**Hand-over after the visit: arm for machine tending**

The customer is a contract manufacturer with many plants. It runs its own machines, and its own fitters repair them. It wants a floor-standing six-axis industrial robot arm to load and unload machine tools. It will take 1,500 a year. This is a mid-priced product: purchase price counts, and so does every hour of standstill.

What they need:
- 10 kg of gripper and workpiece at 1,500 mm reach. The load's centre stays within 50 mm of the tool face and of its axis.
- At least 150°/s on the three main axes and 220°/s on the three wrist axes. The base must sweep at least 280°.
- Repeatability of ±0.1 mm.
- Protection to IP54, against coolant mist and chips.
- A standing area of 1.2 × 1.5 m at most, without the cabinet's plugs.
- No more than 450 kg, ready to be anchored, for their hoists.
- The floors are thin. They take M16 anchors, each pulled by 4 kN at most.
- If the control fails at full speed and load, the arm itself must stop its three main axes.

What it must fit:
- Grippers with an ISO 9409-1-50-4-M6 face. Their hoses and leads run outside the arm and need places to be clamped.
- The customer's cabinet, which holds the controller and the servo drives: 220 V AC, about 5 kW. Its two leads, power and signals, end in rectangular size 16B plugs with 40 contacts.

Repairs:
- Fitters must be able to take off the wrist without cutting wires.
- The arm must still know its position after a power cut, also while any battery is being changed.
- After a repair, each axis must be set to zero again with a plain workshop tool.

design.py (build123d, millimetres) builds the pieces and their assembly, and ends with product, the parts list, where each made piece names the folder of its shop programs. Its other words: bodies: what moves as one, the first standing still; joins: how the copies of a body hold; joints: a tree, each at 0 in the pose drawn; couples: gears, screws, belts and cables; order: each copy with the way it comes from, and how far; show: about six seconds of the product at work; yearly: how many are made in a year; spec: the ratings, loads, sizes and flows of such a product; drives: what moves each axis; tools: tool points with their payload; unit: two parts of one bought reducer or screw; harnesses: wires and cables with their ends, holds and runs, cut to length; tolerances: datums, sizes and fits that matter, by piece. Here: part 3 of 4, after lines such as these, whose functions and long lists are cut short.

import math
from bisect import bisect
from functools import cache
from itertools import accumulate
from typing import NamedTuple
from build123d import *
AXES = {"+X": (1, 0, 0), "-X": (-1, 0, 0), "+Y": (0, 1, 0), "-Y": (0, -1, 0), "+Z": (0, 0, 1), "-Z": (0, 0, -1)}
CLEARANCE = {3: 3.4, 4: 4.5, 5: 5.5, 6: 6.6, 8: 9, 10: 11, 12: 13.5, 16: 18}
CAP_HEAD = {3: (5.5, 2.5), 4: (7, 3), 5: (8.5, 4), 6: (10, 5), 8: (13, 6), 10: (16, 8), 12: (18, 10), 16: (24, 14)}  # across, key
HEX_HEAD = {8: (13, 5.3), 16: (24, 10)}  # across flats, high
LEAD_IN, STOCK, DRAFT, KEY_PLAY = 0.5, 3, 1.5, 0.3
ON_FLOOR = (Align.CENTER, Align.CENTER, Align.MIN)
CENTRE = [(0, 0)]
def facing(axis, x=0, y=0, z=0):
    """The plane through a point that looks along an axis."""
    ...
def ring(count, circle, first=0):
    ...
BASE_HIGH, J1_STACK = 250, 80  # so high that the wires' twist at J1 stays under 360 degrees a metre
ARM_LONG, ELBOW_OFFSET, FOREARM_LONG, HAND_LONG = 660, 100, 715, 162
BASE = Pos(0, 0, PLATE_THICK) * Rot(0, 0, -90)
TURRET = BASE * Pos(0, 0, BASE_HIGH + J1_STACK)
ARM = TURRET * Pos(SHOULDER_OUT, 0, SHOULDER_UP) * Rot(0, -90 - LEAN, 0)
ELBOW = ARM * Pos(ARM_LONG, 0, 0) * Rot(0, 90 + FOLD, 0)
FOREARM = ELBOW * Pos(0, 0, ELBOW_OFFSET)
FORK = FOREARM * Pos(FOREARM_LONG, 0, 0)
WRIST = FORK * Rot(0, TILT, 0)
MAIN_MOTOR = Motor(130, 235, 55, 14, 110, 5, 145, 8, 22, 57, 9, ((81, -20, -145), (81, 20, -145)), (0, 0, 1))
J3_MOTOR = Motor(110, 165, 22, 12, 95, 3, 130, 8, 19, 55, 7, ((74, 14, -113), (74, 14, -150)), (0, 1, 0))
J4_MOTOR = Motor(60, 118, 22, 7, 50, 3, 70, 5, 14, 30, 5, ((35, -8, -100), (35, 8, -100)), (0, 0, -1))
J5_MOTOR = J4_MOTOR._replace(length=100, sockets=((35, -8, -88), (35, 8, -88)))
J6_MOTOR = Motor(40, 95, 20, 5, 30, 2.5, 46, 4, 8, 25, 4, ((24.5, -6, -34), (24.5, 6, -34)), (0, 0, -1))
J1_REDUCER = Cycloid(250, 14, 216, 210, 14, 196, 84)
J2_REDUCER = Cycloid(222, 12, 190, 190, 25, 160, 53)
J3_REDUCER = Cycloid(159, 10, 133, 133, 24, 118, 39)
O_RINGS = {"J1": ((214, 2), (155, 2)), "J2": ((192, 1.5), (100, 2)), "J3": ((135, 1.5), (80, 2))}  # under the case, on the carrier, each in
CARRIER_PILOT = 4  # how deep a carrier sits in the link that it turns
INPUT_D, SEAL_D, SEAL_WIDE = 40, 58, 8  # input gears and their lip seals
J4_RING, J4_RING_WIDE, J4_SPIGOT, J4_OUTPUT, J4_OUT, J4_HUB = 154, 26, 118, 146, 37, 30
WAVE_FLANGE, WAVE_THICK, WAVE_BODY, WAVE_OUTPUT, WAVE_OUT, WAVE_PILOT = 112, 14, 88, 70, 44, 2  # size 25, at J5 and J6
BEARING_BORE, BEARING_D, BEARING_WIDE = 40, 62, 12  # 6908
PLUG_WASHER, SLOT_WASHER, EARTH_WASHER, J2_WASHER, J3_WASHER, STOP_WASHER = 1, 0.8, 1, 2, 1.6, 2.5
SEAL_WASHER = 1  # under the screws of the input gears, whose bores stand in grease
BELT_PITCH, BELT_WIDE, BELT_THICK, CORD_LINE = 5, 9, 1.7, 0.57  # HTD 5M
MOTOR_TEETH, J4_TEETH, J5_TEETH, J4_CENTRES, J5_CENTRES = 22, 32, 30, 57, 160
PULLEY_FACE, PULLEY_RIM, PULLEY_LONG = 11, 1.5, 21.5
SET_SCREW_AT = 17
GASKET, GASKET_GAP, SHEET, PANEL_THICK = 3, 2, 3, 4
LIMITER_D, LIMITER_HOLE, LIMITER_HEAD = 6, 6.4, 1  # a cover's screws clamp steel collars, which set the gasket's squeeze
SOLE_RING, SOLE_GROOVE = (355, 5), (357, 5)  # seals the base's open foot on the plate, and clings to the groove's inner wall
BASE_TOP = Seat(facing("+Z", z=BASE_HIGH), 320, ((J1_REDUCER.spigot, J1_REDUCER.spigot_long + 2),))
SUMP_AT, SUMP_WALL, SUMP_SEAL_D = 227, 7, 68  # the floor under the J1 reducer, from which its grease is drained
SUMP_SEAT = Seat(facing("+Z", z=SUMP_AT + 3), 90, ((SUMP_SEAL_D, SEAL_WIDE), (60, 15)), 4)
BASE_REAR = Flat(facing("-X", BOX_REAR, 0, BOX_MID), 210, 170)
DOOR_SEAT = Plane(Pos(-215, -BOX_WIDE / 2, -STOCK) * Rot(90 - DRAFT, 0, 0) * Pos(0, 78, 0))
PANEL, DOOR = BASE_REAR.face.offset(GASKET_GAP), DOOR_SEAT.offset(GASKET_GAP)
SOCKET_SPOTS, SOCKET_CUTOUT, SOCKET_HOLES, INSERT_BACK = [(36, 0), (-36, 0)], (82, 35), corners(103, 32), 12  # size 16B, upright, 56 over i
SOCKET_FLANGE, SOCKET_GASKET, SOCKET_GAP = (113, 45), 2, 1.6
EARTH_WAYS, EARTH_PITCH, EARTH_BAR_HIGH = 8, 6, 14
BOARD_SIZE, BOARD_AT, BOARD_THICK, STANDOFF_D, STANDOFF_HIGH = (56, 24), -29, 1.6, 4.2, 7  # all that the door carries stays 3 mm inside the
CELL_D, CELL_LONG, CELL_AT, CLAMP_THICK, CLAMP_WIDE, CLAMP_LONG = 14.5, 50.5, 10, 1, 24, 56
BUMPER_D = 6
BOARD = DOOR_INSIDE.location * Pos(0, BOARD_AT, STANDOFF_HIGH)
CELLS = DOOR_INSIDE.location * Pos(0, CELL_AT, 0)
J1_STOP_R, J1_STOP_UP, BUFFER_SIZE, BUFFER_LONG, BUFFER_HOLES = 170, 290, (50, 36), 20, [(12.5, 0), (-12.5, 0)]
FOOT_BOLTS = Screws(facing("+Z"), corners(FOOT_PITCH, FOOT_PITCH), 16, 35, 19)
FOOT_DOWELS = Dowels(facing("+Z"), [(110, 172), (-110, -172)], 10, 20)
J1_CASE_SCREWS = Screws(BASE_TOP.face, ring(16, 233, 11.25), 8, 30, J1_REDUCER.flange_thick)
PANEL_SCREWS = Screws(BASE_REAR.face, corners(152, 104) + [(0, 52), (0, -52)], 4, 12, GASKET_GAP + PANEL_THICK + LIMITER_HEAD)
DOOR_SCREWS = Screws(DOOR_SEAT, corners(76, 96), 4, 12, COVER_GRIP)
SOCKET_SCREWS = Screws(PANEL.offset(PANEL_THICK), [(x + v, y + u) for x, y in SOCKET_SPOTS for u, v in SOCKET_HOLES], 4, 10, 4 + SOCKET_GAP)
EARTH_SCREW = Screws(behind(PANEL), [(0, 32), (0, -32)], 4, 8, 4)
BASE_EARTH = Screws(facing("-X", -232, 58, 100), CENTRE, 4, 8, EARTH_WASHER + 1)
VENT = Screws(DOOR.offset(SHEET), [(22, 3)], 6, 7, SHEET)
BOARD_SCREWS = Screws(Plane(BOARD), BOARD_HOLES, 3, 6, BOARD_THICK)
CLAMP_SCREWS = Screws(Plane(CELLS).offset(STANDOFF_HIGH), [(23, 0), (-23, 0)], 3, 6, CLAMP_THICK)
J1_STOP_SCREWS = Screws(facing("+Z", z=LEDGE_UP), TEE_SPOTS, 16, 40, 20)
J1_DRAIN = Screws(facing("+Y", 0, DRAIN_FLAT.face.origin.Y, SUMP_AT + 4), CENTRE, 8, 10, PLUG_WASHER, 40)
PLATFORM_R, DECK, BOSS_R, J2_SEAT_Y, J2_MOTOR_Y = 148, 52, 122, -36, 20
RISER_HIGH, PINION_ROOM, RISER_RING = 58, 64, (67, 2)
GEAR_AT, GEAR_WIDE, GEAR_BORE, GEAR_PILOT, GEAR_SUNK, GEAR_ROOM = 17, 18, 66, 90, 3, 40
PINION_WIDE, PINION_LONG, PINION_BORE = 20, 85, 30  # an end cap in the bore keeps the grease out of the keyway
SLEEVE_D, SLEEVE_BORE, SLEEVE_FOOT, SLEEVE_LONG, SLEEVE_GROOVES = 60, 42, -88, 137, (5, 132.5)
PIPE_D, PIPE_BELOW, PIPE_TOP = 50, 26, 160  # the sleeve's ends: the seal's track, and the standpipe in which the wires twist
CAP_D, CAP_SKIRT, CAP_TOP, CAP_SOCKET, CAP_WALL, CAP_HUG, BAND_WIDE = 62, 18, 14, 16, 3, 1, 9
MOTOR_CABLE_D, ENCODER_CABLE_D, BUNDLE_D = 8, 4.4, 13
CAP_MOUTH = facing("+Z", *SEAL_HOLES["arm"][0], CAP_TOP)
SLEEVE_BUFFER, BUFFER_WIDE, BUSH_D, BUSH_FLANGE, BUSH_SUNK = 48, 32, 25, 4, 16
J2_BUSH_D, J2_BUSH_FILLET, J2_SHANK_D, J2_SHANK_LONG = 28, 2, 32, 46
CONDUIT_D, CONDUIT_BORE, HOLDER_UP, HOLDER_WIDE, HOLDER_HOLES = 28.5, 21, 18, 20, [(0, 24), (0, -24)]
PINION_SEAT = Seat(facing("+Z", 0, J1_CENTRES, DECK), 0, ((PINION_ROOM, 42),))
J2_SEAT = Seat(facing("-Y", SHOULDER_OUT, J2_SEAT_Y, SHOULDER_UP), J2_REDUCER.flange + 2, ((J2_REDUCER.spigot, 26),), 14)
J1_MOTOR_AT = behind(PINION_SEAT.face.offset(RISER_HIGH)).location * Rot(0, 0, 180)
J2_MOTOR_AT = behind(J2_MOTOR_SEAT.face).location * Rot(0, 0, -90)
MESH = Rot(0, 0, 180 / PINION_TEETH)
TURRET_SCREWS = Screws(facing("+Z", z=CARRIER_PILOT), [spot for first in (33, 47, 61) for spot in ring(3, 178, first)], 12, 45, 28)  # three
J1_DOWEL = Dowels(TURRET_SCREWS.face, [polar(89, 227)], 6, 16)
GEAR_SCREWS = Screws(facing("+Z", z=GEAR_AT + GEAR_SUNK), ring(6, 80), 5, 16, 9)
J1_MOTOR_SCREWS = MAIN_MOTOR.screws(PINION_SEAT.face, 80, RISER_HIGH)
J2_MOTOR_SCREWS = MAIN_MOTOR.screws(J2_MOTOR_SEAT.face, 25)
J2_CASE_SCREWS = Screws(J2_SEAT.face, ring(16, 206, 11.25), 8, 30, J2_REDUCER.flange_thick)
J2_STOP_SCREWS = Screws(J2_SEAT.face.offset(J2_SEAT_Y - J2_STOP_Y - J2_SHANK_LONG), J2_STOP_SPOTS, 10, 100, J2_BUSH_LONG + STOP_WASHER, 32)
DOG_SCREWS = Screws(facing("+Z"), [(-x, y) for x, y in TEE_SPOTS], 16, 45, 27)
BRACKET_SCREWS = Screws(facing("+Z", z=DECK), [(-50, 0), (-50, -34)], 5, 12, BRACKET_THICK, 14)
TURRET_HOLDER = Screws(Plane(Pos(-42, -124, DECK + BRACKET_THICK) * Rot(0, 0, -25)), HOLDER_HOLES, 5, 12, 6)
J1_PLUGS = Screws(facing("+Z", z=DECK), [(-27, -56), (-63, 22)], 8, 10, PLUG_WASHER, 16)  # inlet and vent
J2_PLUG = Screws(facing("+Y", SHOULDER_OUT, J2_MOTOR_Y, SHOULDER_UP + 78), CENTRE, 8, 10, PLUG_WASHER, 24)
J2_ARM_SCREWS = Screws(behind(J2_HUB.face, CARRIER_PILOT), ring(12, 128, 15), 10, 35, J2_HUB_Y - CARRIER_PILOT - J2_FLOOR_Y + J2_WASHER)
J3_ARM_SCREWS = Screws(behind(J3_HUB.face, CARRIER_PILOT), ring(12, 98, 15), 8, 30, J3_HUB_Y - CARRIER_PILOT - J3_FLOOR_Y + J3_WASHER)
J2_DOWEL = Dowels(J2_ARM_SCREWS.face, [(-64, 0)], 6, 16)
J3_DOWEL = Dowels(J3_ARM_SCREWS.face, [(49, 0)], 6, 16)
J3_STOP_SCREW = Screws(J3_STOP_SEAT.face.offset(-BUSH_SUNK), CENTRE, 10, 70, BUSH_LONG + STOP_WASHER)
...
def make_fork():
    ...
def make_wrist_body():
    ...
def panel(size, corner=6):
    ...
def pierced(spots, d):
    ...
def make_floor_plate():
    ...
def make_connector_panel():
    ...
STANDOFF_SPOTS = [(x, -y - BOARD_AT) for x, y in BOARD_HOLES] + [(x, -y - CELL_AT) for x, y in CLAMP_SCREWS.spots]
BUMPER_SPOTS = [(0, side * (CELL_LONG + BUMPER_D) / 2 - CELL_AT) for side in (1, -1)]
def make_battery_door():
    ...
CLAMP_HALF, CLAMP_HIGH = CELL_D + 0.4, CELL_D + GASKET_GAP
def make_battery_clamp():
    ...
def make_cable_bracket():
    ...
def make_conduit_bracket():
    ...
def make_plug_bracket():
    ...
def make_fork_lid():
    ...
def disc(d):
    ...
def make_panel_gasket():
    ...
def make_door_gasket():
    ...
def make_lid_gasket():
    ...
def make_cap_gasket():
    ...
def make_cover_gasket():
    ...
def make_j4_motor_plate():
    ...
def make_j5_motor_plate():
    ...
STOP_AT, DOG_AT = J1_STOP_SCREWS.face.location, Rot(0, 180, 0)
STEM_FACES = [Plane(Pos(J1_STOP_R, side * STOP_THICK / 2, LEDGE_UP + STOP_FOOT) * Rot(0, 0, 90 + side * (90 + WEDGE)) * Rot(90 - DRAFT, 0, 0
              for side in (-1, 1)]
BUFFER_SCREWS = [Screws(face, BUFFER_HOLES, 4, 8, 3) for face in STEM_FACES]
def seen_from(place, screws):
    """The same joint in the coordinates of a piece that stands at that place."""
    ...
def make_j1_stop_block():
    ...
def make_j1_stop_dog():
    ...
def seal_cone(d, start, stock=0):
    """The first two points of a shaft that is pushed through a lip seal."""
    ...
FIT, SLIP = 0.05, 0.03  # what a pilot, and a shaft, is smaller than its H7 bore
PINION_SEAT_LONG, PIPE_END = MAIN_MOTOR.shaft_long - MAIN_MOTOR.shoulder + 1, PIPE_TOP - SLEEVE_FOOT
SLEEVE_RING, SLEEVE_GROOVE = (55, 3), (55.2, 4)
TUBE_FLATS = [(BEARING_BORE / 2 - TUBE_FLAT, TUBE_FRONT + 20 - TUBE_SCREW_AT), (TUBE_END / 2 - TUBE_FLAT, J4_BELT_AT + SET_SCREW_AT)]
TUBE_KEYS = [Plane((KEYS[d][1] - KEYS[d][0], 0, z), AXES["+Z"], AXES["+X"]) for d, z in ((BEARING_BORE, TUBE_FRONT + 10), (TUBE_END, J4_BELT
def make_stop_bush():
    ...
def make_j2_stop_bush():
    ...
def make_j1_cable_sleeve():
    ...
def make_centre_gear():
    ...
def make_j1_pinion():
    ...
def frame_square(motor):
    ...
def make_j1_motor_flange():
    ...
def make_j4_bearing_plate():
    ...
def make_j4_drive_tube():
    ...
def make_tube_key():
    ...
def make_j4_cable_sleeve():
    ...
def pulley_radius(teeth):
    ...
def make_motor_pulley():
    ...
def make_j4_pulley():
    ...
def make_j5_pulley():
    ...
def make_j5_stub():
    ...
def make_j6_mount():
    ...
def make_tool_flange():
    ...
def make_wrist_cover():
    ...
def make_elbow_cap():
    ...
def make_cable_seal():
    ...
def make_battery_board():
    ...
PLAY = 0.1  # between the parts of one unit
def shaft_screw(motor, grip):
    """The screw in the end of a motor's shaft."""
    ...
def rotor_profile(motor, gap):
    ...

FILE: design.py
def make_stator(motor):
    """The housing with winding, brake, encoder and two sockets."""
    spots, body_long = ring(4, motor.circle, 45), motor.length - motor.cap - motor.flange
    relief = CAP_HEAD[motor.screw][0] / 2 + 0.5 + motor.frame // 60
    with BuildPart() as stator:
        with BuildSketch():
            add(frame_square(motor))
            pierced(spots, CLEARANCE[motor.screw])
        extrude(amount=-motor.flange)
        with BuildSketch(Plane.XY.offset(-motor.flange)):
            add(frame_square(motor))
            with GridLocations(2 * spots[0][0] + 20, 2 * spots[0][0] + 20, 2, 2):
                RectangleRounded(2 * relief + 20, 2 * relief + 20, relief, mode=Mode.SUBTRACT)
            if motor.frame > 100:
                with PolarLocations(motor.frame / 2, 4), GridLocations(0, 62, 1, 2):
                    Rectangle(4, 5, mode=Mode.SUBTRACT)
        extrude(amount=-body_long)
        turned([(0, -motor.length), (0.42 * motor.frame, -motor.length, motor.frame // 16), (0.44 * motor.frame, motor.cap - motor.length), (0, motor.cap - motor.length)])
        rod(Plane.XY, motor.pilot - FIT, motor.pilot_high)
        turned([*rotor_profile(motor, PLAY / 2), (0, motor.shoulder)], mode=Mode.SUBTRACT)
        for mouth, d in zip(motor.sockets, (21, 16)):
            back = Plane(mouth, z_dir=-Vector(motor.plug_way))
            if motor.frame > 100:
                rod(back, d, 14)
            else:
                with Locations(back.offset(7).origin - (2 * abs(motor.plug_way[2]), 0, 0)):
                    Box(14 - abs(motor.plug_way[2]), 11, 14)
        if motor.frame > 100:  # terminal box
            (x, *first), (_, *second) = [Vector(mouth) - Vector(motor.plug_way) * depth for mouth, depth in zip(motor.sockets, (25, 38))]
            (y0, y1), (z0, z1) = map(sorted, zip(first, second))
            add(rounded_box(0.36 * motor.frame, x + 15, y0 - 14, y1 + 14, z0 - 14, z1 + 14, 3))
    return stator.part


def make_rotor(motor):
    r = motor.shaft / 2 - 0.005
    with BuildPart() as rotor:
        turned([*rotor_profile(motor, 0), (r, motor.shoulder), (r, motor.shaft_long - LEAD_IN), (r - LEAD_IN, motor.shaft_long), (0, motor.shaft_long)])
        key(motor.shaft, 0.35 * motor.shaft_long, 0.6 * motor.shaft_long)
        if motor.shaft != J4_MOTOR.shaft:
            tapped(shaft_screw(motor, 3))
    return rotor.part


def carrier_profile(unit, gap):
    """The carrier's rim, with the shoulders of its angular-contact bearings."""
    r, step = unit.carrier / 2 - FIT / 2 + gap, unit.carrier / 2 - 12 + gap
    return [(r, -unit.spigot_long), (r, gap - 6), (step, gap - 6), (step, unit.out - 20 - gap), (r, unit.out - 20 - gap), (r, unit.out - LEAD_IN), (r - LEAD_IN, unit.out)]


def make_cycloid_case(unit, screws, o_rings):
    r, top = unit.spigot / 2 - FIT / 2, unit.out - CARRIER_PILOT - 2
    with BuildPart() as case:
        turned([(0, -unit.spigot_long), (r - 1, -unit.spigot_long), (r, 1 - unit.spigot_long), (r, 0), (unit.flange / 2, 0), (unit.flange / 2, unit.flange_thick, 1),
                (unit.body / 2, unit.flange_thick), (unit.body / 2, top, 1), (0, top)])
        turned([(0, -unit.spigot_long), *carrier_profile(unit, PLAY / 2), (0, unit.out)], mode=Mode.SUBTRACT)
        cleared(screws.on(Plane.XY))
        ring_groove(o_rings[0], facing("-Z"))
    return case.part


def make_carrier(unit, screws, o_rings, dowel, hollow=False):
    face, bottom = Plane.XY.offset(unit.out), -unit.spigot_long
    if not hollow:
        bore = [(9, unit.out), (9, 24 + PLAY), (12 + PLAY / 2, 24 + PLAY), (12 + PLAY / 2, 10 + PLAY), (INPUT_D / 2 + 1, 10 + PLAY), (INPUT_D / 2 + 1, bottom)]
    else:
        foot, r = SLEEVE_FOOT + J1_STACK, GEAR_PILOT / 2 + PLAY / 2
        bore = [(r, unit.out), (r, 60 + PLAY), (r + 6, 60 + PLAY), (r + 6, 30 - PLAY), (SLEEVE_D / 2, 30 - PLAY), (SLEEVE_D / 2, foot), (26, foot), (28, bottom)]
    with BuildPart() as carrier:
        turned(carrier_profile(unit, 0) + bore)
        tapped(screws.on(face))
        ring_groove(o_rings[1], face)
        reamed(dowel._replace(face=face), -1)
        if hollow:  # the grease's ways past the crankshafts
            with PolarLocations(64, 3, 107):
                Hole(10)
    return carrier.part


J1_INPUT_TOP = Plane.XY.offset(J1_STACK + GEAR_AT + GEAR_SUNK)


def make_j1_input():
    r, top = GEAR_PILOT / 2 - SLIP / 2, J1_INPUT_TOP.origin.Z
    with BuildPart() as sleeve:
        turned([(GEAR_BORE / 2, 30), (r + 6, 30), (r + 6, 60), (r, 60), (r, top), (GEAR_BORE / 2, top)])
        tapped(GEAR_SCREWS.on(J1_INPUT_TOP))
    return sleeve.part


def make_input_gear(motor, reach):
    """The reducer's input gear, in the motor's frame; reach is the way from the motor's face to the reducer's seat."""
    web, hole = motor.shaft_long + 5, CLEARANCE[shaft_screw(motor, 5).d] / 2
    with BuildPart() as gear:
        turned([(motor.shaft / 2, motor.shoulder), *seal_cone(INPUT_D, motor.shoulder), (INPUT_D / 2, reach + 10), (12, reach + 10), (12, reach + 24),
                (7.5, reach + 24), (7.5, web), (hole, web), (hole, web - 4), (motor.shaft / 2, web - 4)])
        keyway(motor.shaft, motor.shoulder, motor.shaft_long - motor.shoulder)
    return gear.part


def j4_output_rim(gap):
    return [(50 + gap, 6 - gap), (50 + gap, 11 - gap), (56 + gap, 11 - gap), (56 + gap, 21 + gap), (50 + gap, 21 + gap)]


def make_j4_case():
    r = J4_SPIGOT / 2 - FIT / 2
    with BuildPart() as case:
        turned([(38 + PLAY / 2, 6 - PLAY / 2), *j4_output_rim(PLAY / 2), (50 + PLAY / 2, J4_RING_WIDE), (J4_RING / 2, J4_RING_WIDE, 1), (J4_RING / 2, 0), (r, 0), (r, -15, 1),
                (31, -15), (31, -10 - PLAY), (38 + PLAY / 2, -10 - PLAY)])
        cleared(J4_CASE_SCREWS.on(Plane.XY), 10, 8)
    return case.part


def make_j4_output():
    r, bore = J4_OUTPUT / 2 - FIT / 2, GUARD_D / 2 + PLAY
    with BuildPart() as output:
        turned([(bore, 6), *j4_output_rim(0), (50, J4_RING_WIDE + 1), (r, J4_RING_WIDE + 1), (r, J4_OUT, 1), (bore, J4_OUT)])
        tapped(FOREARM_SCREWS.on(Plane.XY.offset(J4_OUT)), 10)
        reamed(J4_DOWEL._replace(face=Plane.XY.offset(J4_OUT)), -1)
        holes(J4_CASE_SCREWS.on(Plane.XY).at(0), [(0, J4_RING_WIDE), (5, J4_RING_WIDE), (5, J4_OUT), (0, J4_OUT)])  # for the case's screws
    return output.part


def make_j4_wave_generator():
    with BuildPart() as hub:
        turned([(BEARING_BORE / 2, -J4_HUB), (27, -J4_HUB), (27, -10), (38, -10), (38, 5), (TUBE_BORE / 2, 5), (TUBE_BORE / 2, 20.5 - J4_HUB), (BEARING_BORE / 2, 20.5 - J4_HUB)])
        rod(facing("+Y", z=TUBE_SCREW_AT - J4_HUB), 4, 30, Mode.SUBTRACT)
        with Locations(Rot(0, 0, 180)):
            keyway(BEARING_BORE, -J4_HUB, 20)
    return hub.part


def wave_output_rim(gap):
    r = WAVE_OUTPUT / 2 - FIT / 2 + gap
    return [(r, 20 - gap), (r, 27 - gap), (r + 4, 27 - gap), (r + 4, 35 + gap), (r, 35 + gap)]


def make_wave_case():
    r, rim = WAVE_BODY / 2 - FIT / 2, wave_output_rim(PLAY / 2)
    with BuildPart() as case:
        turned([(25 + PLAY / 2, 20 - PLAY / 2), *rim, (rim[-1][0], WAVE_OUT - 4), (r, WAVE_OUT - 4, 1), (r, WAVE_THICK), (WAVE_FLANGE / 2, WAVE_THICK, 1), (WAVE_FLANGE / 2, 0),
                (WAVE_OUTPUT / 2 - FIT / 2, 0), (WAVE_OUTPUT / 2 - FIT / 2, -3), (11, -3), (11, 2 - PLAY), (25 + PLAY / 2, 2 - PLAY)])
        cleared(J5_CASE_SCREWS.on(Plane.XY))
    return case.part


def make_wave_output():
    rim = wave_output_rim(0)
    with BuildPart() as output:
        turned([(6, 20), *rim, (rim[-1][0], WAVE_OUT, LEAD_IN), (6, WAVE_OUT)])
        tapped(WRIST_SCREWS.on(Plane.XY.offset(WAVE_OUT)))
        reamed(J5_DOWEL._replace(face=Plane.XY.offset(WAVE_OUT)), -1)
    return output.part


def make_j5_wave_generator():
    r, shoulder = J5_MOTOR.shaft / 2 - 0.005, WAVE_THICK - J5_BELT_AT
    with BuildPart() as shaft:
        turned([(0, 20 - PLAY), (25, 20 - PLAY), (25, 2), (10, 2), (10, shoulder), (r, shoulder), (r, shoulder - PULLEY_LONG), (0, shoulder - PULLEY_LONG)])
        key(J5_MOTOR.shaft, shoulder - 19, 16)
    return shaft.part


def make_j6_wave_generator():
    r, shoulder = J6_MOTOR.shaft / 2, MOUNT_SUNK + J6_MOTOR.shoulder - MOUNT_THICK
    with BuildPart() as hub:
        turned([(1.7, 19), (6, 19), (6, 20 - PLAY), (25, 20 - PLAY), (25, 2), (10, 2), (10, shoulder), (r, shoulder), (r, 16), (1.7, 16)])
        keyway(J6_MOTOR.shaft, shoulder, 21)
    return hub.part


def make_belt(teeth, centres):
    """Its teeth are drawn on the two free spans only"""
    large, small = pulley_radius(teeth), pulley_radius(MOTOR_TEETH)
    angle = math.degrees(math.acos((large - small) / centres))
    with BuildPart() as belt:
        with BuildSketch():
            add(oval(large + BELT_THICK, small + BELT_THICK, centres))
            add(oval(large, small, centres), mode=Mode.SUBTRACT)
            for side in (1, -1):
                with Locations(*[Rot(0, 0, side * angle) * Pos(large, -side * along) for along in range(12, centres - 10, BELT_PITCH)]):
                    Circle(1.5)
        extrude(amount=BELT_WIDE)
    return belt.part


def make_ring(bore, outside, high):
    with BuildPart() as part:
        turned([(bore / 2, 0), (outside / 2, 0), (outside / 2, high), (bore / 2, high)])
    return part.part


def raceway(gap):
    r = 24 + gap
    return [(r, 0), (r, 3 - gap), (r + 3, 3 - gap), (r + 3, 9 + gap), (r, 9 + gap), (r, BEARING_WIDE)]


def make_bearing_ring(d, gap):
    with BuildPart() as part:
        turned([(d / 2, 0, 0.6), *raceway(gap), (d / 2, BEARING_WIDE, 0.6)])
    return part.part


def make_lip_seal(shaft=INPUT_D, seat=SEAL_D):
    r, lip = seat / 2 + 0.15, shaft / 2 - 0.3
    with BuildPart() as seal:
        turned([(lip + 1.3, 0), (r, 0), (r, SEAL_WIDE), (r - 2, SEAL_WIDE), (r - 2, 2), (lip + 3.5, 2), (lip + 3.5, 7), (lip + 1, 7), (lip, 5.5)])
    return seal.part


def make_o_ring(bore, cord):
    with BuildPart() as part:
        Torus((bore + cord) / 2, cord / 2)
    return part.part


@cache
def make_cap_screw(d, length):
    head, across = CAP_HEAD[d]
    with BuildPart() as screw:
        turned([(0, -length), (0.4 * d, -length), (d / 2, 0.1 * d - length), (d / 2, 0), (head / 2, 0), (head / 2, 0.9 * d), (head / 2 - 0.1 * d, d), (0, d)])
        hexagon(across, 0.45 * d, d, Mode.SUBTRACT)
    return screw.part


@cache
def make_hex_screw(d, length):
    with BuildPart() as screw:
        rod(facing("-Z"), d, length)
        hexagon(HEX_HEAD[d][0], 0, HEX_HEAD[d][1])
    return screw.part


def make_dowel(dowels):
    with BuildPart() as pin:
        Cylinder(dowels.d / 2, dowels.length, align=ON_FLOOR)
        chamfer(pin.edges().filter_by(GeomType.CIRCLE), LEAD_IN)
    return pin.part


def make_diamond_pin(dowels):
    """The shank is pressed in. The head is relieved along x, toward the round dowel or pilot, so that it only stops turning."""
    r, land, half = dowels.d / 2, 0.15 * dowels.d, dowels.length / 2
    shank, head = r + 0.01, r - 0.005
    with BuildPart() as pin:
        turned([(0, 0), (r - LEAD_IN, 0), (shank, LEAD_IN), (shank, half - 1), (0.7 * r, half - 1), (0.7 * r, half), (head, half),
                (head, dowels.length - LEAD_IN), (r - LEAD_IN, dowels.length), (0, dowels.length)])
        for side in (1, -1):
            relief = outline([(side * x, y) for x, y in ((land, r), (0.75 * r, 0), (land, -r), (2 * r, -r), (2 * r, r))])
            raised(relief, Plane.XY.offset(half), half, mode=Mode.SUBTRACT)
    return pin.part


def make_set_screw():
    with BuildPart() as screw:
        turned([(0, -6), (1.5, -6), (2, -5.5), (2, 0), (0, 0)])
        hexagon(2, -2.3, 3, Mode.SUBTRACT)
    return screw.part


def make_pad_buffer():
    """The steel washers that are moulded in under the screws' heads are left out"""
    with BuildPart() as buffer:
        extrude(panel(BUFFER_SIZE, 5), BUFFER_LONG)
        fillet(buffer.faces().sort_by(Axis.Z)[-1].edges(), 3)
        cleared(BUFFER_SCREWS[0].on(Plane.XY), 8, BUFFER_LONG)
    return buffer.part


def make_j2_buffer():
    with BuildPart() as buffer:
        add(make_ring(J2_BUSH_D, SLEEVE_BUFFER, BUFFER_WIDE))
        chamfer(buffer.edges().filter_by(GeomType.CIRCLE).group_by(SortBy.RADIUS)[0].sort_by(Axis.Z)[0], J2_BUSH_FILLET)
    return buffer.part


def make_standoff():
    """Its head, which is clinched flush into the sheet, is left out"""
    with BuildPart() as standoff:
        rod(Plane.XY, STANDOFF_D + 0.06, SHEET + STANDOFF_HIGH)
        rod(Plane.XY.offset(SHEET), BOARD_SCREWS.d, STANDOFF_HIGH, Mode.SUBTRACT)
    return standoff.part


def make_bumper():
    stem, r = STANDOFF_D / 2 + 0.3, BUMPER_D / 2
    with BuildPart() as bumper:
        turned([(0, SHEET + 1.5), (1.5, SHEET + 1.5), (r, SHEET), (stem, SHEET), (stem, 0), (r, 0), (r, -5.5, 1), (0, -5.5)])
    return bumper.part


def make_headed_bush(bore, d, long, head, head_high):
    """Its head's top is z = 0."""
    with BuildPart() as bush:
        turned([(bore / 2, 0, head_high / 3), (head / 2, 0), (head / 2, -head_high), (d / 2, -head_high), (d / 2, -long), (bore / 2, -long)])
    return bush.part


def make_collar(screws):
    return make_headed_bush(screws.d + 0.3, LIMITER_D, screws.grip, 9, LIMITER_HEAD)


def make_end_cap(bore=12, wide=4):
    outer, inner = bore / 2 + 0.3, bore / 2 - 1.5
    with BuildPart() as cap:
        turned([(0, 0), (outer, 0), (outer, -wide, 0.5), (inner, -wide), (inner, -1.5), (0, -1.5)])
    return cap.part


def make_hose_clamp(d):
    """It is drawn tight, into the rubber that it squeezes. Its worm is left out"""
    r = d / 2 - CAP_HUG / 2
    with BuildPart() as clamp:
        turned([(r, -BAND_WIDE / 2), (r + 0.7, -BAND_WIDE / 2), (r + 0.7, BAND_WIDE / 2), (r, BAND_WIDE / 2)])
        add(rounded_box(r + 0.2, r + 10, -9, 9, -5.5, 5.5, 2))
        raised(outline(ring(6, 8)), facing("+Y", r + 5.5, 9), 6)
    return clamp.part


def make_earth_bar():
    """Its springs are left out"""
    with BuildPart() as bar:
        with BuildSketch():
            add(panel((12, 76), 2))
            pierced(EARTH_SCREW.spots, CLEARANCE[EARTH_SCREW.d])
        extrude(amount=EARTH_SCREW.grip)
        raised(panel((12, EARTH_WAYS * EARTH_PITCH + 4), 1), Plane.XY, EARTH_BAR_HIGH)
    return bar.part


def make_cell_pad():
    with BuildPart() as pad:
        raised(panel((CLAMP_WIDE, CLAMP_WIDE), 1), facing("-Z"), GASKET)
    return pad.part


def make_vent():
    """Its membrane, and the O-ring under its head, are left out"""
    with BuildPart() as vent:
        turned([(0, -VENT.length), (VENT.d / 2, -VENT.length), (VENT.d / 2, 0), (6.5, 0), (6.5, 10, 3), (0, 10)])
        hexagon(14, 0, 4)
    return vent.part


def make_vent_nut():
    with BuildPart() as nut:
        hexagon(10, 0, 3)
        Hole(VENT.d / 2)
    return nut.part


def make_conduit_holder():
    with BuildPart() as holder:
        raised(panel((HOLDER_WIDE - 2, 60), 6), Plane.XY, TURRET_HOLDER.grip)
        raised(outline([(-18, 0), (18, 0), (18, 2 * HOLDER_UP, 17), (-18, 2 * HOLDER_UP, 17)]), Plane.YZ.offset(1 - HOLDER_WIDE / 2), HOLDER_WIDE - 2)
        rod(facing("+X", -HOLDER_WIDE, 0, HOLDER_UP), CONDUIT_D, 2 * HOLDER_WIDE, Mode.SUBTRACT)
        cleared(TURRET_HOLDER.on(Plane.XY))
    return holder.part


CLIP_EYE = (0, CLIP_ASIDE, CLIP_BORE / 2 + CLIP_WALL)


def make_cable_clip():
    eye = facing("+X", *CLIP_EYE).offset(-5)
    with BuildPart() as clip:
        raised(outline([(-5, -5, 4), (5, -5, 4), (5, CLIP_ASIDE), (-5, CLIP_ASIDE)]), Plane.XY, PLATE_CLIP.grip)
        rod(eye, CLIP_BORE + 2 * CLIP_WALL, 10)
        rod(eye, CLIP_BORE, 10, Mode.SUBTRACT)
        cleared(PLATE_CLIP.on(Plane.XY))
    return clip.part


def make_gland(thread, across, long, bores, conduit=0):
    """Its halves and its slit insert are drawn as one"""
    with BuildPart() as gland:
        turned([(0, -thread.length), (thread.d / 2, -thread.length), (thread.d / 2, 0), (across / 2 - 1, 0), (across / 2 - 1, long, 4), (0, long)])
        hexagon(across, 0, long // 5)
        hexagon(across, long // 3, long // 3)
        for spot, d in bores:
            rod(facing("+Z", *spot, -thread.length), d, long + thread.length, Mode.SUBTRACT)
        if conduit:
            rod(Plane.XY, conduit, long, Mode.SUBTRACT)
            turned(LOCK_RING)
    return gland.part


def make_conduit_bend():
    """The shoulder under its thread is z = 0."""
    r, long = BEND_THREAD.d / 2, BEND_THREAD.length
    with BuildPart() as bend:
        revolve(disc(30) - disc(CONDUIT_BORE), Axis((-BEND_R, 0, 0), AXES["-Y"]), 90)
        turned([(CONDUIT_BORE / 2, -long), (r, -long), (r, 0), (CONDUIT_BORE / 2, 0)])
        turned([(13, 0), (r + 3, 0), (r + 3, 3), (13, 3)])
        add(BEND_INLET.location * conduit_socket(8))
    return bend.part


def conduit_socket(floor):
    """The end of a fitting, which locks into the corrugations and seals on them."""
    bore, seat, outer = CONDUIT_BORE / 2, CONDUIT_D / 2, FITTING_D / 2
    with BuildPart(mode=Mode.PRIVATE) as socket:
        turned([(bore, -floor), (outer, -floor), (outer, FITTING_DEEP, 2), (seat + LEAD_IN, FITTING_DEEP), (seat, FITTING_DEEP - LEAD_IN), (seat, 0), (bore, 0)])
        turned(LOCK_RING)
    return socket.part


def make_swivel_body():
    with BuildPart() as body:
        hexagon(38, 0, SWIVEL_NUT)
        rod(Plane.XY, BEND_THREAD.d, SWIVEL_NUT - 2, Mode.SUBTRACT)
        Hole(CONDUIT_BORE / 2)
    return body.part


def make_swivel_sleeve():
    seat = SWIVEL_LONG - FITTING_DEEP
    with BuildPart() as sleeve:
        add(Pos(0, 0, seat) * conduit_socket(seat - SWIVEL_NUT - PLAY))
    return sleeve.part


def loop_line():
    """From the gland, round a half circle, into the swivel. It keeps the least radius of conduit and cables"""
    gland, mouth = CONDUIT_GLAND.at(CONDUIT_GLAND.grip)[0].position, SWIVEL_AT.position.Y - SWIVEL_LONG
    with BuildLine(mode=Mode.PRIVATE) as line:
        leg = Line(gland, (gland.X, mouth, gland.Z))
        bow = TangentArc(leg @ 1, (0, mouth, 0), tangent=leg % 1)
        Line(bow @ 1, (0, mouth + FITTING_DEEP, 0))
    return line.wire()


def make_conduit_loop():
    """Only the corrugations that the fittings lock into are drawn"""
    line = loop_line()
    with BuildPart() as loop:
        sweep(Plane(line @ 0, z_dir=line % 0) * (disc(CONDUIT_D) - disc(CONDUIT_BORE)), line)
        for end in (line @ 0, line @ 1):
            turned(LOCK_RING, facing("-Y", *end), Mode.SUBTRACT)
    return loop.part


def make_socket_housing():
    """A bulkhead housing of size 16B with its two locking levers."""
    with BuildPart() as housing:
        with BuildSketch():
            add(panel(SOCKET_FLANGE, 4))
            pierced(SOCKET_HOLES, CLEARANCE[SOCKET_SCREWS.d])
        extrude(amount=SOCKET_SCREWS.grip - SOCKET_GAP)
        raised(panel((93, 43), 4), Plane.XY, 28)
        for side in (1, -1):
            for y in (-26, 24):
                raised(outline([(side * 22, 10, 3), (side * 42, 10, 3), (side * 64, 40), (side * 60, 44), (side * 26, 34, 3)]), Plane.XZ.offset(y), 2)
            rod(facing("+Y", side * 60, -25, 40), 4, 50)
            rod(facing("+Y", side * 32, -28, 16), 8, 56)
        raised(panel((78, 34), 2), Plane.XY, 28, mode=Mode.SUBTRACT)
    return housing.part


def make_socket_gasket():
    with BuildPart() as sheet:
        with BuildSketch():
            add(panel(SOCKET_FLANGE, 4))
            add(panel(SOCKET_CUTOUT, 2), mode=Mode.SUBTRACT)
            pierced(SOCKET_HOLES, CLEARANCE[SOCKET_SCREWS.d])
        extrude(amount=SOCKET_GASKET)
    return sheet.part


def make_socket_insert():
    with BuildPart() as insert:
        raised(panel((78, 34), 2), Plane.XY.offset(-INSERT_BACK), 24 + INSERT_BACK)
        with BuildSketch(Plane.XY.offset(24)):
            add(panel((74, 30), 1))
            with GridLocations(7, 7, 10, 4):
                Circle(0.8, mode=Mode.SUBTRACT)
        extrude(amount=-10, mode=Mode.SUBTRACT)
    return insert.part


def make_cell():
    with BuildPart() as cell:
        Cylinder(CELL_D / 2, CELL_LONG)
        fillet(cell.edges().filter_by(GeomType.CIRCLE), 1)
    return cell.part


# ---------------------------------------------------------------- assembly

J1_ROTOR_AT = TURRET * J1_MOTOR_AT * MESH
FRAMES = {"base": BASE, "turret": TURRET, "lower arm": ARM, "elbow": ELBOW, "forearm": FORK, "wrist": WRIST, "flange": WRIST, "J1 gear": TURRET,
          "J1 rotor": J1_ROTOR_AT, "J2 rotor": TURRET * J2_MOTOR_AT, "J3 rotor": ELBOW * J3_MOTOR_AT, "J6 rotor": WRIST * J6_MOTOR_AT}

# every screwed joint: the body that carries it, and its pattern in that body's frame; thread lock also seals the holes that run through a wall
FASTENERS = {
    "Foot bolt": ("base", FOOT_BOLTS), "J1 case screw, thread lock": ("base", J1_CASE_SCREWS), "Panel screw": ("base", PANEL_SCREWS), "Door screw": ("base", DOOR_SCREWS),
    "Socket screw, thread lock": ("base", SOCKET_SCREWS), "Earth screw": ("base", EARTH_SCREW), "Base earth screw": ("base", BASE_EARTH),
    "Board screw": ("base", BOARD_SCREWS), "Clamp screw": ("base", CLAMP_SCREWS), "J1 drain plug": ("base", J1_DRAIN),
    "Stop block screw": ("base", J1_STOP_SCREWS), "Right buffer screw, thread lock": ("base", BUFFER_SCREWS[0]), "Left buffer screw, thread lock": ("base", BUFFER_SCREWS[1]),
    "Centre gear screw, thread lock": ("J1 gear", GEAR_SCREWS), "J1 shaft screw, thread lock": ("J1 rotor", shaft_screw(MAIN_MOTOR, 6)),
    "Turret screw": ("turret", TURRET_SCREWS), "J1 motor screw, thread lock": ("turret", J1_MOTOR_SCREWS), "J2 motor screw": ("turret", J2_MOTOR_SCREWS),
    "J2 case screw": ("turret", J2_CASE_SCREWS), "J2 stop screw": ("turret", J2_STOP_SCREWS), "Dog screw": ("turret", DOG_SCREWS),
    "Bracket screw, thread lock": ("turret", BRACKET_SCREWS), "Turret holder screw": ("turret", TURRET_HOLDER), "J1 grease plug": ("turret", J1_PLUGS),
    "J2 upper grease plug": ("turret", J2_PLUG), "J2 shaft screw, thread lock": ("J2 rotor", shaft_screw(MAIN_MOTOR, 5 + SEAL_WASHER)),
    "J2 arm screw": ("lower arm", J2_ARM_SCREWS), "J3 arm screw": ("lower arm", J3_ARM_SCREWS), "J3 stop screw": ("lower arm", J3_STOP_SCREW),
    "Arm holder screw": ("lower arm", ARM_HOLDER), "Conduit bracket screw": ("lower arm", STAY_SCREWS),
    "J2 hub grease plug": ("lower arm", J2_ARM_PLUG), "J3 hub grease plug": ("lower arm", J3_ARM_PLUG),
    "J3 case screw": ("elbow", J3_CASE_SCREWS), "J3 motor screw": ("elbow", J3_MOTOR_SCREWS), "J3 shaft screw, thread lock": ("J3 rotor", shaft_screw(J3_MOTOR, 5 + SEAL_WASHER)),
    "J4 case screw": ("elbow", J4_CASE_SCREWS), "Bearing plate screw": ("elbow", BRIDGE_SCREWS), "J4 tension screw": ("elbow", J4_PLATE_SCREWS),
    "J4 motor screw": ("elbow", J4_MOTOR_SCREWS), "Cap screw": ("elbow", CAP_SCREWS), "Plate clip screw": ("elbow", PLATE_CLIP), "J3 lower grease plug": ("elbow", J3_PLUG),
    "Plug bracket screw": ("elbow", SHELF_SCREWS),
    "Forearm screw": ("forearm", seen_from(Pos(FOREARM_LONG, 0, 0), FOREARM_SCREWS)), "Fork screw": ("forearm", FORK_SCREWS), "Lid screw": ("forearm", LID_SCREWS),
    "Cable cover screw": ("forearm", COVER_SCREWS[0]), "Belt cover screw": ("forearm", COVER_SCREWS[1]), "J5 case screw": ("forearm", J5_CASE_SCREWS),
    "J5 tension screw": ("forearm", J5_PLATE_SCREWS), "J5 motor screw": ("forearm", J5_MOTOR_SCREWS), "Stub screw": ("forearm", STUB_SCREWS),
    "Cheek clip screw": ("forearm", CHEEK_CLIP), "Wrist screw": ("wrist", WRIST_SCREWS), "Mount screw": ("wrist", MOUNT_SCREWS), "J6 motor screw": ("wrist", J6_MOTOR_SCREWS),
    "J6 case screw": ("wrist", J6_CASE_SCREWS), "J6 shaft screw, thread lock": ("J6 rotor", shaft_screw(J6_MOTOR, 4)), "Flange screw": ("flange", FLANGE_SCREWS),
}
# what lies under the heads of some of them
WASHERS = {
    "Panel collar": ["Panel screw"], "Cover collar": ["Door screw", "Cap screw", "Lid screw", "Cable cover screw", "Belt cover screw"],
    "Plug washer": [name for name in FASTENERS if name.endswith("plug")], "Slot washer": ["J4 tension screw", "J5 tension screw"], "Earth washer": ["Base earth screw"],
    "J2 arm washer": ["J2 arm screw"], "J3 arm washer": ["J3 arm screw"], "Stop washer": ["J2 stop screw", "J3 stop screw"],
    "J2 seal washer": ["J2 shaft screw, thread lock"], "J3 seal washer": ["J3 shaft screw, thread lock"],
}


def has_hexagon(name):
    return name.endswith(("bolt", "plug"))


def screws(name):
    body, joint = FASTENERS[name]
    screw = (make_hex_screw if has_hexagon(name) else make_cap_screw)(joint.d, joint.length)
    return [FRAMES[body] * place * screw for place in joint.at(joint.grip)]


def washers(name, shape, under_head=0):
    return [FRAMES[body] * place * shape for body, joint in map(FASTENERS.get, WASHERS[name]) for place in joint.at(joint.grip - under_head)]


def dowel(frame, pins):
    return frame * pins.face.location * Pos(*pins.spots[0], -pins.length / 2) * make_dowel(pins)


def diamond_pin(frame, pins, turn=Location()):
    """Its shank lies under the face, unless it is turned over."""
    (x0, y0), (x, y) = (CENTRE + pins.spots)[-2:]
    return frame * pins.face.location * Pos(x, y) * Rot(0, 0, math.degrees(math.atan2(y - y0, x - x0))) * turn * up(-pins.length / 2) * make_diamond_pin(pins)


def up(z):
    return Pos(0, 0, z)


FLIP = Rot(180, 0, 0)
J1_AT, J2_AT, J3_AT = BASE * BASE_TOP.face.location, TURRET * J2_SEAT.face.location, ELBOW * J3_SEAT.location
J2_CARRIER_AT, J3_CARRIER_AT = ARM * J2_ARM_SCREWS.face.offset(-J2_REDUCER.out).location, ARM * J3_ARM_SCREWS.face.offset(-J3_REDUCER.out).location
J4_AT, J5_AT, J6_AT = ELBOW * J4_SEAT.face.location, FORK * J5_REDUCER_AT, WRIST * J6_REDUCER_AT
MOTOR_PULLEYS = [ELBOW * J4_MOTOR_AT * up(MOTOR_PLATE_THICK + J4_BELT_AT + PULLEY_FACE) * FLIP, FORK * J5_MOTOR_AT * up(J5_BELT_AT + PULLEY_FACE) * FLIP]
J4_PULLEY_AT, J5_PULLEY_AT = ELBOW * J4_DRIVE * up(J4_BELT_AT), FORK * J5_SEAT.face.location * up(J5_BELT_AT)
SET_SCREWS = [at * facing("+Y", 0, tip + 6, z).location for at, tip, z in (
    (ELBOW * J4_DRIVE, *TUBE_FLATS[0]), (ELBOW * J4_DRIVE, *TUBE_FLATS[1]), *[(at, J4_MOTOR.shaft / 2, SET_SCREW_AT) for at in (*MOTOR_PULLEYS, J5_PULLEY_AT)])]
HOLDERS = [TURRET * TURRET_HOLDER.face.location, ARM * ARM_HOLDER.face.location]
CLIPS = [ELBOW * PLATE_CLIP.face.location, FORK * CHEEK_CLIP.face.location]
STOPS = [*[TURRET * at for at in J2_STOP_SCREWS.at(0)], ARM * J3_STOP_SCREW.at(0)[0]]
SEALS = [TURRET * PINION_SEAT.face.location * up(RISER_HIGH - 30) * FLIP, TURRET * J2_MOTOR_AT * up(10), ELBOW * J3_MOUTH.face.location * up(-66 - SEAL_WIDE)]
BEARINGS = [ELBOW * J4_DRIVE, FORK * WRIST_BEARING.face.location * up(-BEARING_WIDE)]
SOCKETS = [BASE * SOCKET_SCREWS.face.location * Pos(x, y, SOCKET_GAP) * Rot(0, 0, 90) for x, y in SOCKET_SPOTS]
EARTH_BAR_AT = BASE * EARTH_SCREW.face.location
CELL_PLACES = [BASE * CELLS * Pos(side * CELL_D / 2, 0, CELL_D / 2) * Rot(90, 0, 0) for side in (-1, 1)]
SQUEEZED = up((GASKET_GAP - GASKET) / 2)  # gaskets and O-rings are drawn at their free size, into what squeezes them
CONDUIT_GLAND_LONG, J3_GLAND_LONG = 40, 24

if __name__ == "__main__":
    main_stator, main_rotor, wave_case, wave_output = make_stator(MAIN_MOTOR), make_rotor(MAIN_MOTOR), make_wave_case(), make_wave_output()
    housing, insert, cell, standoff, holder = make_socket_housing(), make_socket_insert(), make_cell(), make_standoff(), make_conduit_holder()
    pad_buffer, sleeve_buffer, bush, clip = make_pad_buffer(), make_j2_buffer(), make_j2_stop_bush(), make_cable_clip()
    bumper, seal, sleeve_ring, set_screw, motor_pulley = make_bumper(), make_lip_seal(), make_o_ring(*SLEEVE_RING), make_set_screw(), make_motor_pulley()
    inner_ring, outer_ring, cover, cover_gasket = make_bearing_ring(BEARING_BORE, 0), make_bearing_ring(BEARING_D, PLAY / 2), make_wrist_cover(), make_cover_gasket()
    edge_bush, tube_key, socket_gasket = make_headed_bush(19, GUARD_D - 2 * GUARD_WALL + 0.2, 12, GUARD_D, 2), make_tube_key(), make_socket_gasket()
    assembly = Compound(children=[
        Location() * make_floor_plate(),  # Floor plate-1
        dowel(BASE, FOOT_DOWELS),  # Foot dowel-1
        diamond_pin(BASE, FOOT_DOWELS),  # Foot diamond pin-1
        BASE * make_base(),  # Base-1
        BASE * up(2) * make_o_ring(*SOLE_RING),  # Sole O-ring-1
        *[BASE * at * make_ring(17, 30, 3) for at in FOOT_BOLTS.at(FOOT_BOLTS.grip - 3)],  # Foot washer
        BASE * STOP_AT * make_j1_stop_block(),  # J1 stop block-1
        *[BASE * face.location * pad_buffer for face in STEM_FACES],  # J1 buffer
        BASE * BASE_REAR.face.location * SQUEEZED * make_panel_gasket(),  # Panel gasket-1
        BASE * PANEL.location * make_connector_panel(),  # Connector panel-1
        *[at * up(-(SOCKET_GAP + SOCKET_GASKET) / 2) * socket_gasket for at in SOCKETS],  # Socket gasket
        SOCKETS[0] * housing,  # Socket housing-1
        SOCKETS[0] * insert,  # Socket insert-1
        SOCKETS[1] * housing,  # Signal socket housing-1
        SOCKETS[1] * insert,  # Signal socket insert-1
        EARTH_BAR_AT * make_earth_bar(),  # Earth bar-1
        BASE * DOOR_SEAT.location * SQUEEZED * make_door_gasket(),  # Door gasket-1
        BASE * DOOR.location * make_battery_door(),  # Battery door-1
        *[BASE * DOOR.location * Pos(x, y, SHEET) * FLIP * standoff for x, y in STANDOFF_SPOTS],  # Standoff
        *[BASE * DOOR.location * Pos(x, y) * bumper for x, y in BUMPER_SPOTS],  # Cell bumper
        BASE * VENT.at(0)[0] * make_vent(),  # Vent-1
        BASE * VENT.at(-SHEET)[0] * FLIP * make_vent_nut(),  # Vent nut-1
        BASE * BOARD * make_battery_board(),  # Battery board-1
        *[at * cell for at in CELL_PLACES],  # Backup cell
        BASE * CELLS * make_battery_clamp(),  # Battery clamp-1
        BASE * CELLS * up(CLAMP_HIGH) * make_cell_pad(),  # Cell pad-1
        BASE * SUMP_SEAT.face.location * up(-SEAL_WIDE) * make_lip_seal(PIPE_D, SUMP_SEAL_D),  # Sump lip seal-1
        J1_AT * make_cycloid_case(J1_REDUCER, J1_CASE_SCREWS, O_RINGS["J1"]),  # J1 reducer case-1
        J1_AT * make_carrier(J1_REDUCER, TURRET_SCREWS, O_RINGS["J1"], J1_DOWEL, hollow=True),  # J1 reducer carrier-1
        J1_AT * make_j1_input(),  # J1 reducer input-1
        J1_AT * up(0.8) * make_o_ring(*O_RINGS["J1"][0]),  # J1 case O-ring-1
        J1_AT * up(J1_REDUCER.out - 0.8) * make_o_ring(*O_RINGS["J1"][1]),  # J1 carrier O-ring-1
        TURRET * up(GEAR_AT) * make_centre_gear(),  # Centre gear-1
        TURRET * up(SLEEVE_FOOT) * make_j1_cable_sleeve(),  # J1 cable sleeve-1
        *[TURRET * up(SLEEVE_FOOT + z) * sleeve_ring for z in SLEEVE_GROOVES],  # Sleeve O-ring
        TURRET * up(PIPE_TOP) * make_cable_seal(),  # Cable seal-1
        TURRET * up(PIPE_TOP - CAP_SKIRT / 2) * Rot(0, 0, 180) * make_hose_clamp(CAP_D),  # Pipe clamp-1
        TURRET * up(PIPE_TOP + CAP_SOCKET / 2) * CAP_MOUTH.location * Rot(0, 0, 180) * make_hose_clamp(CONDUIT_D + 2 * CAP_WALL),  # Conduit clamp-1
        TURRET * make_turret(),  # Turret-1
        TURRET * DOG_AT * make_j1_stop_dog(),  # J1 stop dog-1
        TURRET * PINION_SEAT.face.location * make_j1_motor_flange(),  # J1 motor flange-1
        TURRET * PINION_SEAT.face.location * up(0.8) * make_o_ring(*RISER_RING),  # J1 flange O-ring-1
        TURRET * J1_MOTOR_AT * main_stator,  # J1 motor stator-1
        J1_ROTOR_AT * main_rotor,  # J1 motor rotor-1
        J1_ROTOR_AT * up(MAIN_MOTOR.shoulder) * make_j1_pinion(),  # J1 pinion-1
        J1_ROTOR_AT * up(MAIN_MOTOR.shoulder + PINION_SEAT_LONG) * make_ring(8.4, 28, 5),  # Pinion washer-1
        J1_ROTOR_AT * up(MAIN_MOTOR.shoulder + PINION_LONG) * make_end_cap(PINION_BORE, 6),  # Pinion end cap-1
        *[at * seal for at in SEALS],  # Lip seal
        TURRET * up(DECK) * make_cable_bracket(),  # Cable bracket-1
        *[at * holder for at in HOLDERS],  # Conduit holder
        TURRET * J2_MOTOR_AT * main_stator,  # J2 motor stator-1
        TURRET * J2_MOTOR_AT * main_rotor,  # J2 motor rotor-1
        J2_AT * make_cycloid_case(J2_REDUCER, J2_CASE_SCREWS, O_RINGS["J2"]),  # J2 reducer case-1
        J2_CARRIER_AT * make_carrier(J2_REDUCER, J2_ARM_SCREWS, O_RINGS["J2"], J2_DOWEL),  # J2 reducer carrier-1
        TURRET * J2_MOTOR_AT * make_input_gear(MAIN_MOTOR, J2_MOTOR_Y - J2_SEAT_Y),  # J2 reducer input-1
        J2_AT * up(0.6) * make_o_ring(*O_RINGS["J2"][0]),  # J2 case O-ring-1
        J2_AT * up(J2_REDUCER.out - 0.8) * make_o_ring(*O_RINGS["J2"][1]),  # J2 carrier O-ring-1
        *[at * bush for at in STOPS[:2]],  # J2 stop bush
        *[at * up(J2_SHANK_LONG + BUSH_FLANGE) * sleeve_buffer for at in STOPS[:2]],  # J2 buffer
        STOPS[2] * make_stop_bush(),  # Stop bush-1
        STOPS[2] * up(BUSH_SUNK + BUSH_FLANGE) * make_ring(BUSH_D, SLEEVE_BUFFER, BUFFER_WIDE),  # J3 buffer-1
        ARM * make_lower_arm(),  # Lower arm-1
        ARM * STAY_SCREWS.face.location * make_conduit_bracket(),  # Conduit bracket-1
        ARM * BEND_AT * make_conduit_bend(),  # Conduit bend-1
        ARM * SWIVEL_AT * make_swivel_body(),  # Swivel body-1
        ARM * SWIVEL_AT * make_swivel_sleeve(),  # Swivel sleeve-1
        ELBOW * make_conduit_loop(),  # Conduit loop-1
        *[diamond_pin(ARM, J2_DOWEL), diamond_pin(ARM, J3_DOWEL), diamond_pin(FORK, FORK_DOWEL), diamond_pin(TURRET, J1_DOWEL)],  # Link dowel
        *[diamond_pin(FOREARM, J4_DOWEL, FLIP), diamond_pin(WRIST, J5_DOWEL, FLIP), diamond_pin(WRIST, J6_DOWEL, FLIP)],  # Wrist dowel
        J3_AT * make_cycloid_case(J3_REDUCER, J3_CASE_SCREWS, O_RINGS["J3"]),  # J3 reducer case-1
        J3_CARRIER_AT * make_carrier(J3_REDUCER, J3_ARM_SCREWS, O_RINGS["J3"], J3_DOWEL),  # J3 reducer carrier-1
        ELBOW * J3_MOTOR_AT * make_input_gear(J3_MOTOR, J3_MOTOR_Y - J3_SEAT.origin.Y),  # J3 reducer input-1
        J3_AT * up(0.6) * make_o_ring(*O_RINGS["J3"][0]),  # J3 case O-ring-1
        J3_AT * up(J3_REDUCER.out - 0.8) * make_o_ring(*O_RINGS["J3"][1]),  # J3 carrier O-ring-1
        ELBOW * make_elbow_housing(),  # Elbow housing-1
        ELBOW * J3_MOTOR_AT * make_stator(J3_MOTOR),  # J3 motor stator-1
        ELBOW * J3_MOTOR_AT * make_rotor(J3_MOTOR),  # J3 motor rotor-1
        ELBOW * CONDUIT_GLAND.face.location * make_ring(32.4, 54, CONDUIT_GLAND.grip),  # Gland washer-1
        ELBOW * CONDUIT_GLAND.at(CONDUIT_GLAND.grip)[0] * make_gland(CONDUIT_GLAND, 44, CONDUIT_GLAND_LONG, [((0, 0), BUNDLE_D + 0.5)], CONDUIT_D),  # Conduit gland-1
        ELBOW * J3_GLAND.face.location * make_gland(J3_GLAND, 30, J3_GLAND_LONG, J3_GLAND_HOLES.values()),  # J3 cable gland-1
        ELBOW * SHELF_AT * make_plug_bracket(),  # Plug bracket-1
        J4_AT * make_j4_case(),  # J4 reducer case-1
        J4_AT * make_j4_output(),  # J4 reducer output-1
        J4_AT * Rot(0, 0, -90) * make_j4_wave_generator(),  # J4 wave generator-1
        ELBOW * J4_DRIVE * make_j4_drive_tube(),  # J4 drive tube-1
        *[ELBOW * J4_DRIVE * seat.location * tube_key for seat in TUBE_KEYS],  # Tube key
        J4_AT * up(J4_OUT - GUARD_LONG) * make_j4_cable_sleeve(),  # J4 cable sleeve-1
        *[J4_AT * at * up(2) * edge_bush for at in (up(J4_OUT), up(J4_OUT - GUARD_LONG) * FLIP)],  # Edge bush
        *[at * inner_ring for at in BEARINGS],  # Bearing inner ring
        *[at * outer_ring for at in BEARINGS],  # Bearing outer ring
        dowel(ELBOW, BRIDGE_DOWELS),  # Plate dowel-1
        diamond_pin(ELBOW, BRIDGE_DOWELS),  # Plate diamond pin-1
        ELBOW * J4_DRIVE * make_j4_bearing_plate(),  # J4 bearing plate-1
        ELBOW * J4_PLATE_AT * make_j4_motor_plate(),  # J4 motor plate-1
        ELBOW * J4_MOTOR_AT * make_stator(J4_MOTOR),  # J4 motor stator-1
        ELBOW * J4_MOTOR_AT * make_rotor(J4_MOTOR),  # J4 motor rotor-1
        *[at * motor_pulley for at in MOTOR_PULLEYS],  # Motor pulley
        J4_PULLEY_AT * make_j4_pulley(),  # J4 pulley-1
        *[at * set_screw for at in SET_SCREWS],  # Set screw, thread lock
        ELBOW * J4_DRIVE * up(J4_BELT_AT + 1) * make_belt(J4_TEETH, J4_CENTRES),  # J4 belt-1
        ELBOW * ELBOW_BACK.face.location * SQUEEZED * make_cap_gasket(),  # Cap gasket-1
        ELBOW * ELBOW_BACK.face.location * up(GASKET_GAP) * make_elbow_cap(),  # Elbow cap-1
        FOREARM * make_forearm(),  # Forearm-1
        FORK * make_fork(),  # Wrist fork-1
        FORK * LID_SCREWS.face.location * SQUEEZED * make_lid_gasket(),  # Lid gasket-1
        FORK * LID_SCREWS.face.location * up(GASKET_GAP) * make_fork_lid(),  # Fork lid-1
        FORK * J5_MOTOR_AT * make_j5_motor_plate(),  # J5 motor plate-1
        FORK * J5_MOTOR_AT * make_stator(J5_MOTOR),  # J5 motor stator-1
        FORK * J5_MOTOR_AT * make_rotor(J5_MOTOR),  # J5 motor rotor-1
        J5_AT * wave_case,  # J5 reducer case-1
        WRIST * J5_REDUCER_AT * wave_output,  # J5 reducer output-1
        J5_AT * make_j5_wave_generator(),  # J5 wave generator-1
        J5_PULLEY_AT * make_j5_pulley(),  # J5 pulley-1
        FORK * J5_DRIVE * up(J5_BELT_AT + 1) * make_belt(J5_TEETH, J5_CENTRES),  # J5 belt-1
        FORK * STUB_SEAT.face.location * make_j5_stub(),  # J5 stub-1
        FORK * STUB_SEAT.face.location * up(-3) * make_headed_bush(28, STUB_BORE + 0.2, 22, 40, 3),  # Stub bush-1
        *[FORK * side.face.location * SQUEEZED * cover_gasket for side in COVER_SCREWS],  # Cover gasket

        *[FORK * side.face.location * up(GASKET_GAP) * cover for side in COVER_SCREWS],  # Wrist cover
        *[at * clip for at in CLIPS],  # Cable clip
        WRIST * make_wrist_body(),  # Wrist body-1
        WRIST * WRIST_NOSE.face.location * make_j6_mount(),  # J6 mount-1
        WRIST * J6_MOTOR_AT * make_stator(J6_MOTOR),  # J6 motor stator-1
        WRIST * J6_MOTOR_AT * make_rotor(J6_MOTOR),  # J6 motor rotor-1
        J6_AT * wave_case,  # J6 reducer case-1
        J6_AT * wave_output,  # J6 reducer output-1
        J6_AT * Rot(0, 0, 90) * make_j6_wave_generator(),  # J6 wave generator-1
        WRIST * FLANGE_AT * make_tool_flange(),  # Tool flange-1
        WRIST * FLANGE_AT * make_end_cap(),  # J6 end cap-1
        *washers("Panel collar", make_collar(PANEL_SCREWS)),  # Panel collar
        *washers("Cover collar", make_collar(DOOR_SCREWS)),  # Cover collar
        *washers("Plug washer", make_ring(8.2, 11.5, PLUG_WASHER), PLUG_WASHER),  # Plug washer
        *washers("Slot washer", make_ring(4.3, 9, SLOT_WASHER), SLOT_WASHER),  # Slot washer
        *washers("Earth washer", make_ring(4.3, 8, EARTH_WASHER), BASE_EARTH.grip),  # Earth washer
        *washers("J2 arm washer", make_ring(10.5, 20, J2_WASHER), J2_WASHER),  # J2 arm washer
        *washers("J3 arm washer", make_ring(8.4, 16, J3_WASHER), J3_WASHER),  # J3 arm washer
        *washers("Stop washer", make_ring(10.5, 30, STOP_WASHER), STOP_WASHER),  # Stop washer
        *washers("J2 seal washer", make_ring(8.7, 13, SEAL_WASHER), SEAL_WASHER),  # J2 seal washer
        *washers("J3 seal washer", make_ring(6.7, 10, SEAL_WASHER), SEAL_WASHER),  # J3 seal washer
        *screws("Foot bolt"),  # Foot bolt
        *screws("J1 case screw, thread lock"),  # J1 case screw, thread lock
        *screws("Panel screw"),  # Panel screw
        *screws("Door screw"),  # Door screw
        *screws("Socket screw, thread lock"),  # Socket screw, thread lock
        *screws("Earth screw"),  # Earth screw
        *screws("Base earth screw"),  # Base earth screw
        *screws("Board screw"),  # Board screw
        *screws("Clamp screw"),  # Clamp screw
        *screws("J1 drain plug"),  # J1 drain plug
        *screws("Stop block screw"),  # Stop block screw
        *screws("Right buffer screw, thread lock"),  # Right buffer screw, thread lock
        *screws("Left buffer screw, thread lock"),  # Left buffer screw, thread lock
        *screws("Centre gear screw, thread lock"),  # Centre gear screw, thread lock
        *screws("J1 shaft screw, thread lock"),  # J1 shaft screw, thread lock
        *screws("Turret screw"),  # Turret screw
        *screws("J1 motor screw, thread lock"),  # J1 motor screw, thread lock
        *screws("J2 motor screw"),  # J2 motor screw
        *screws("J2 case screw"),  # J2 case screw
        *screws("J2 stop screw"),  # J2 stop screw
        *screws("Dog screw"),  # Dog screw
        *screws("Bracket screw, thread lock"),  # Bracket screw, thread lock
        *screws("Turret holder screw"),  # Turret holder screw
        *screws("J1 grease plug"),  # J1 grease plug
        *screws("J2 upper grease plug"),  # J2 upper grease plug
        *screws("J2 shaft screw, thread lock"),  # J2 shaft screw, thread lock
        *screws("J2 arm screw"),  # J2 arm screw
        *screws("J3 arm screw"),  # J3 arm screw
        *screws("J3 stop screw"),  # J3 stop screw
        *screws("Arm holder screw"),  # Arm holder screw
        *screws("Conduit bracket screw"),  # Conduit bracket screw
        *screws("J2 hub grease plug"),  # J2 hub grease plug
        *screws("J3 hub grease plug"),  # J3 hub grease plug
        *screws("J3 case screw"),  # J3 case screw
        *screws("J3 motor screw"),  # J3 motor screw
        *screws("J3 shaft screw, thread lock"),  # J3 shaft screw, thread lock
        *screws("J4 case screw"),  # J4 case screw
        *screws("Bearing plate screw"),  # Bearing plate screw
        *screws("J4 tension screw"),  # J4 tension screw
        *screws("J4 motor screw"),  # J4 motor screw
        *screws("Plug bracket screw"),  # Plug bracket screw
        *screws("Cap screw"),  # Cap screw
        *screws("J3 lower grease plug"),  # J3 lower grease plug
        *screws("Forearm screw"),  # Forearm screw
        *screws("Fork screw"),  # Fork screw
        *screws("Lid screw"),  # Lid screw
        *screws("Cable cover screw"),  # Cable cover screw
        *screws("Belt cover screw"),  # Belt cover screw
        *screws("J5 case screw"),  # J5 case screw
        *screws("J5 tension screw"),  # J5 tension screw
        *screws("J5 motor screw"),  # J5 motor screw
        *screws("Stub screw"),  # Stub screw
        *screws("Plate clip screw"),  # Plate clip screw
        *screws("Cheek clip screw"),  # Cheek clip screw
        *screws("Wrist screw"),  # Wrist screw
        *screws("Mount screw"),  # Mount screw
        *screws("J6 motor screw"),  # J6 motor screw
        *screws("J6 case screw"),  # J6 case screw
        *screws("J6 shaft screw, thread lock"),  # J6 shaft screw, thread lock
        *screws("Flange screw"),  # Flange screw
    ])


# ---------------------------------------------------------------- wiring


def point(frame, x=0, y=0, z=0):
    return [round(v, 3) for v in (frame * Pos(x, y, z)).position]


def way(frame, axis):
    return [round(v, 6) for v in (frame * Pos(*AXES.get(axis, axis))).position - frame.position]


def hold(frame, spot, axis, **kind):
    return {**kind, "at": point(frame, *spot), "along": way(frame, axis)}


def led(frame, *spots):
    return [point(frame, *spot) for spot in spots]


def braided(*via):
    return {"via": list(via), "cover": "braid"}
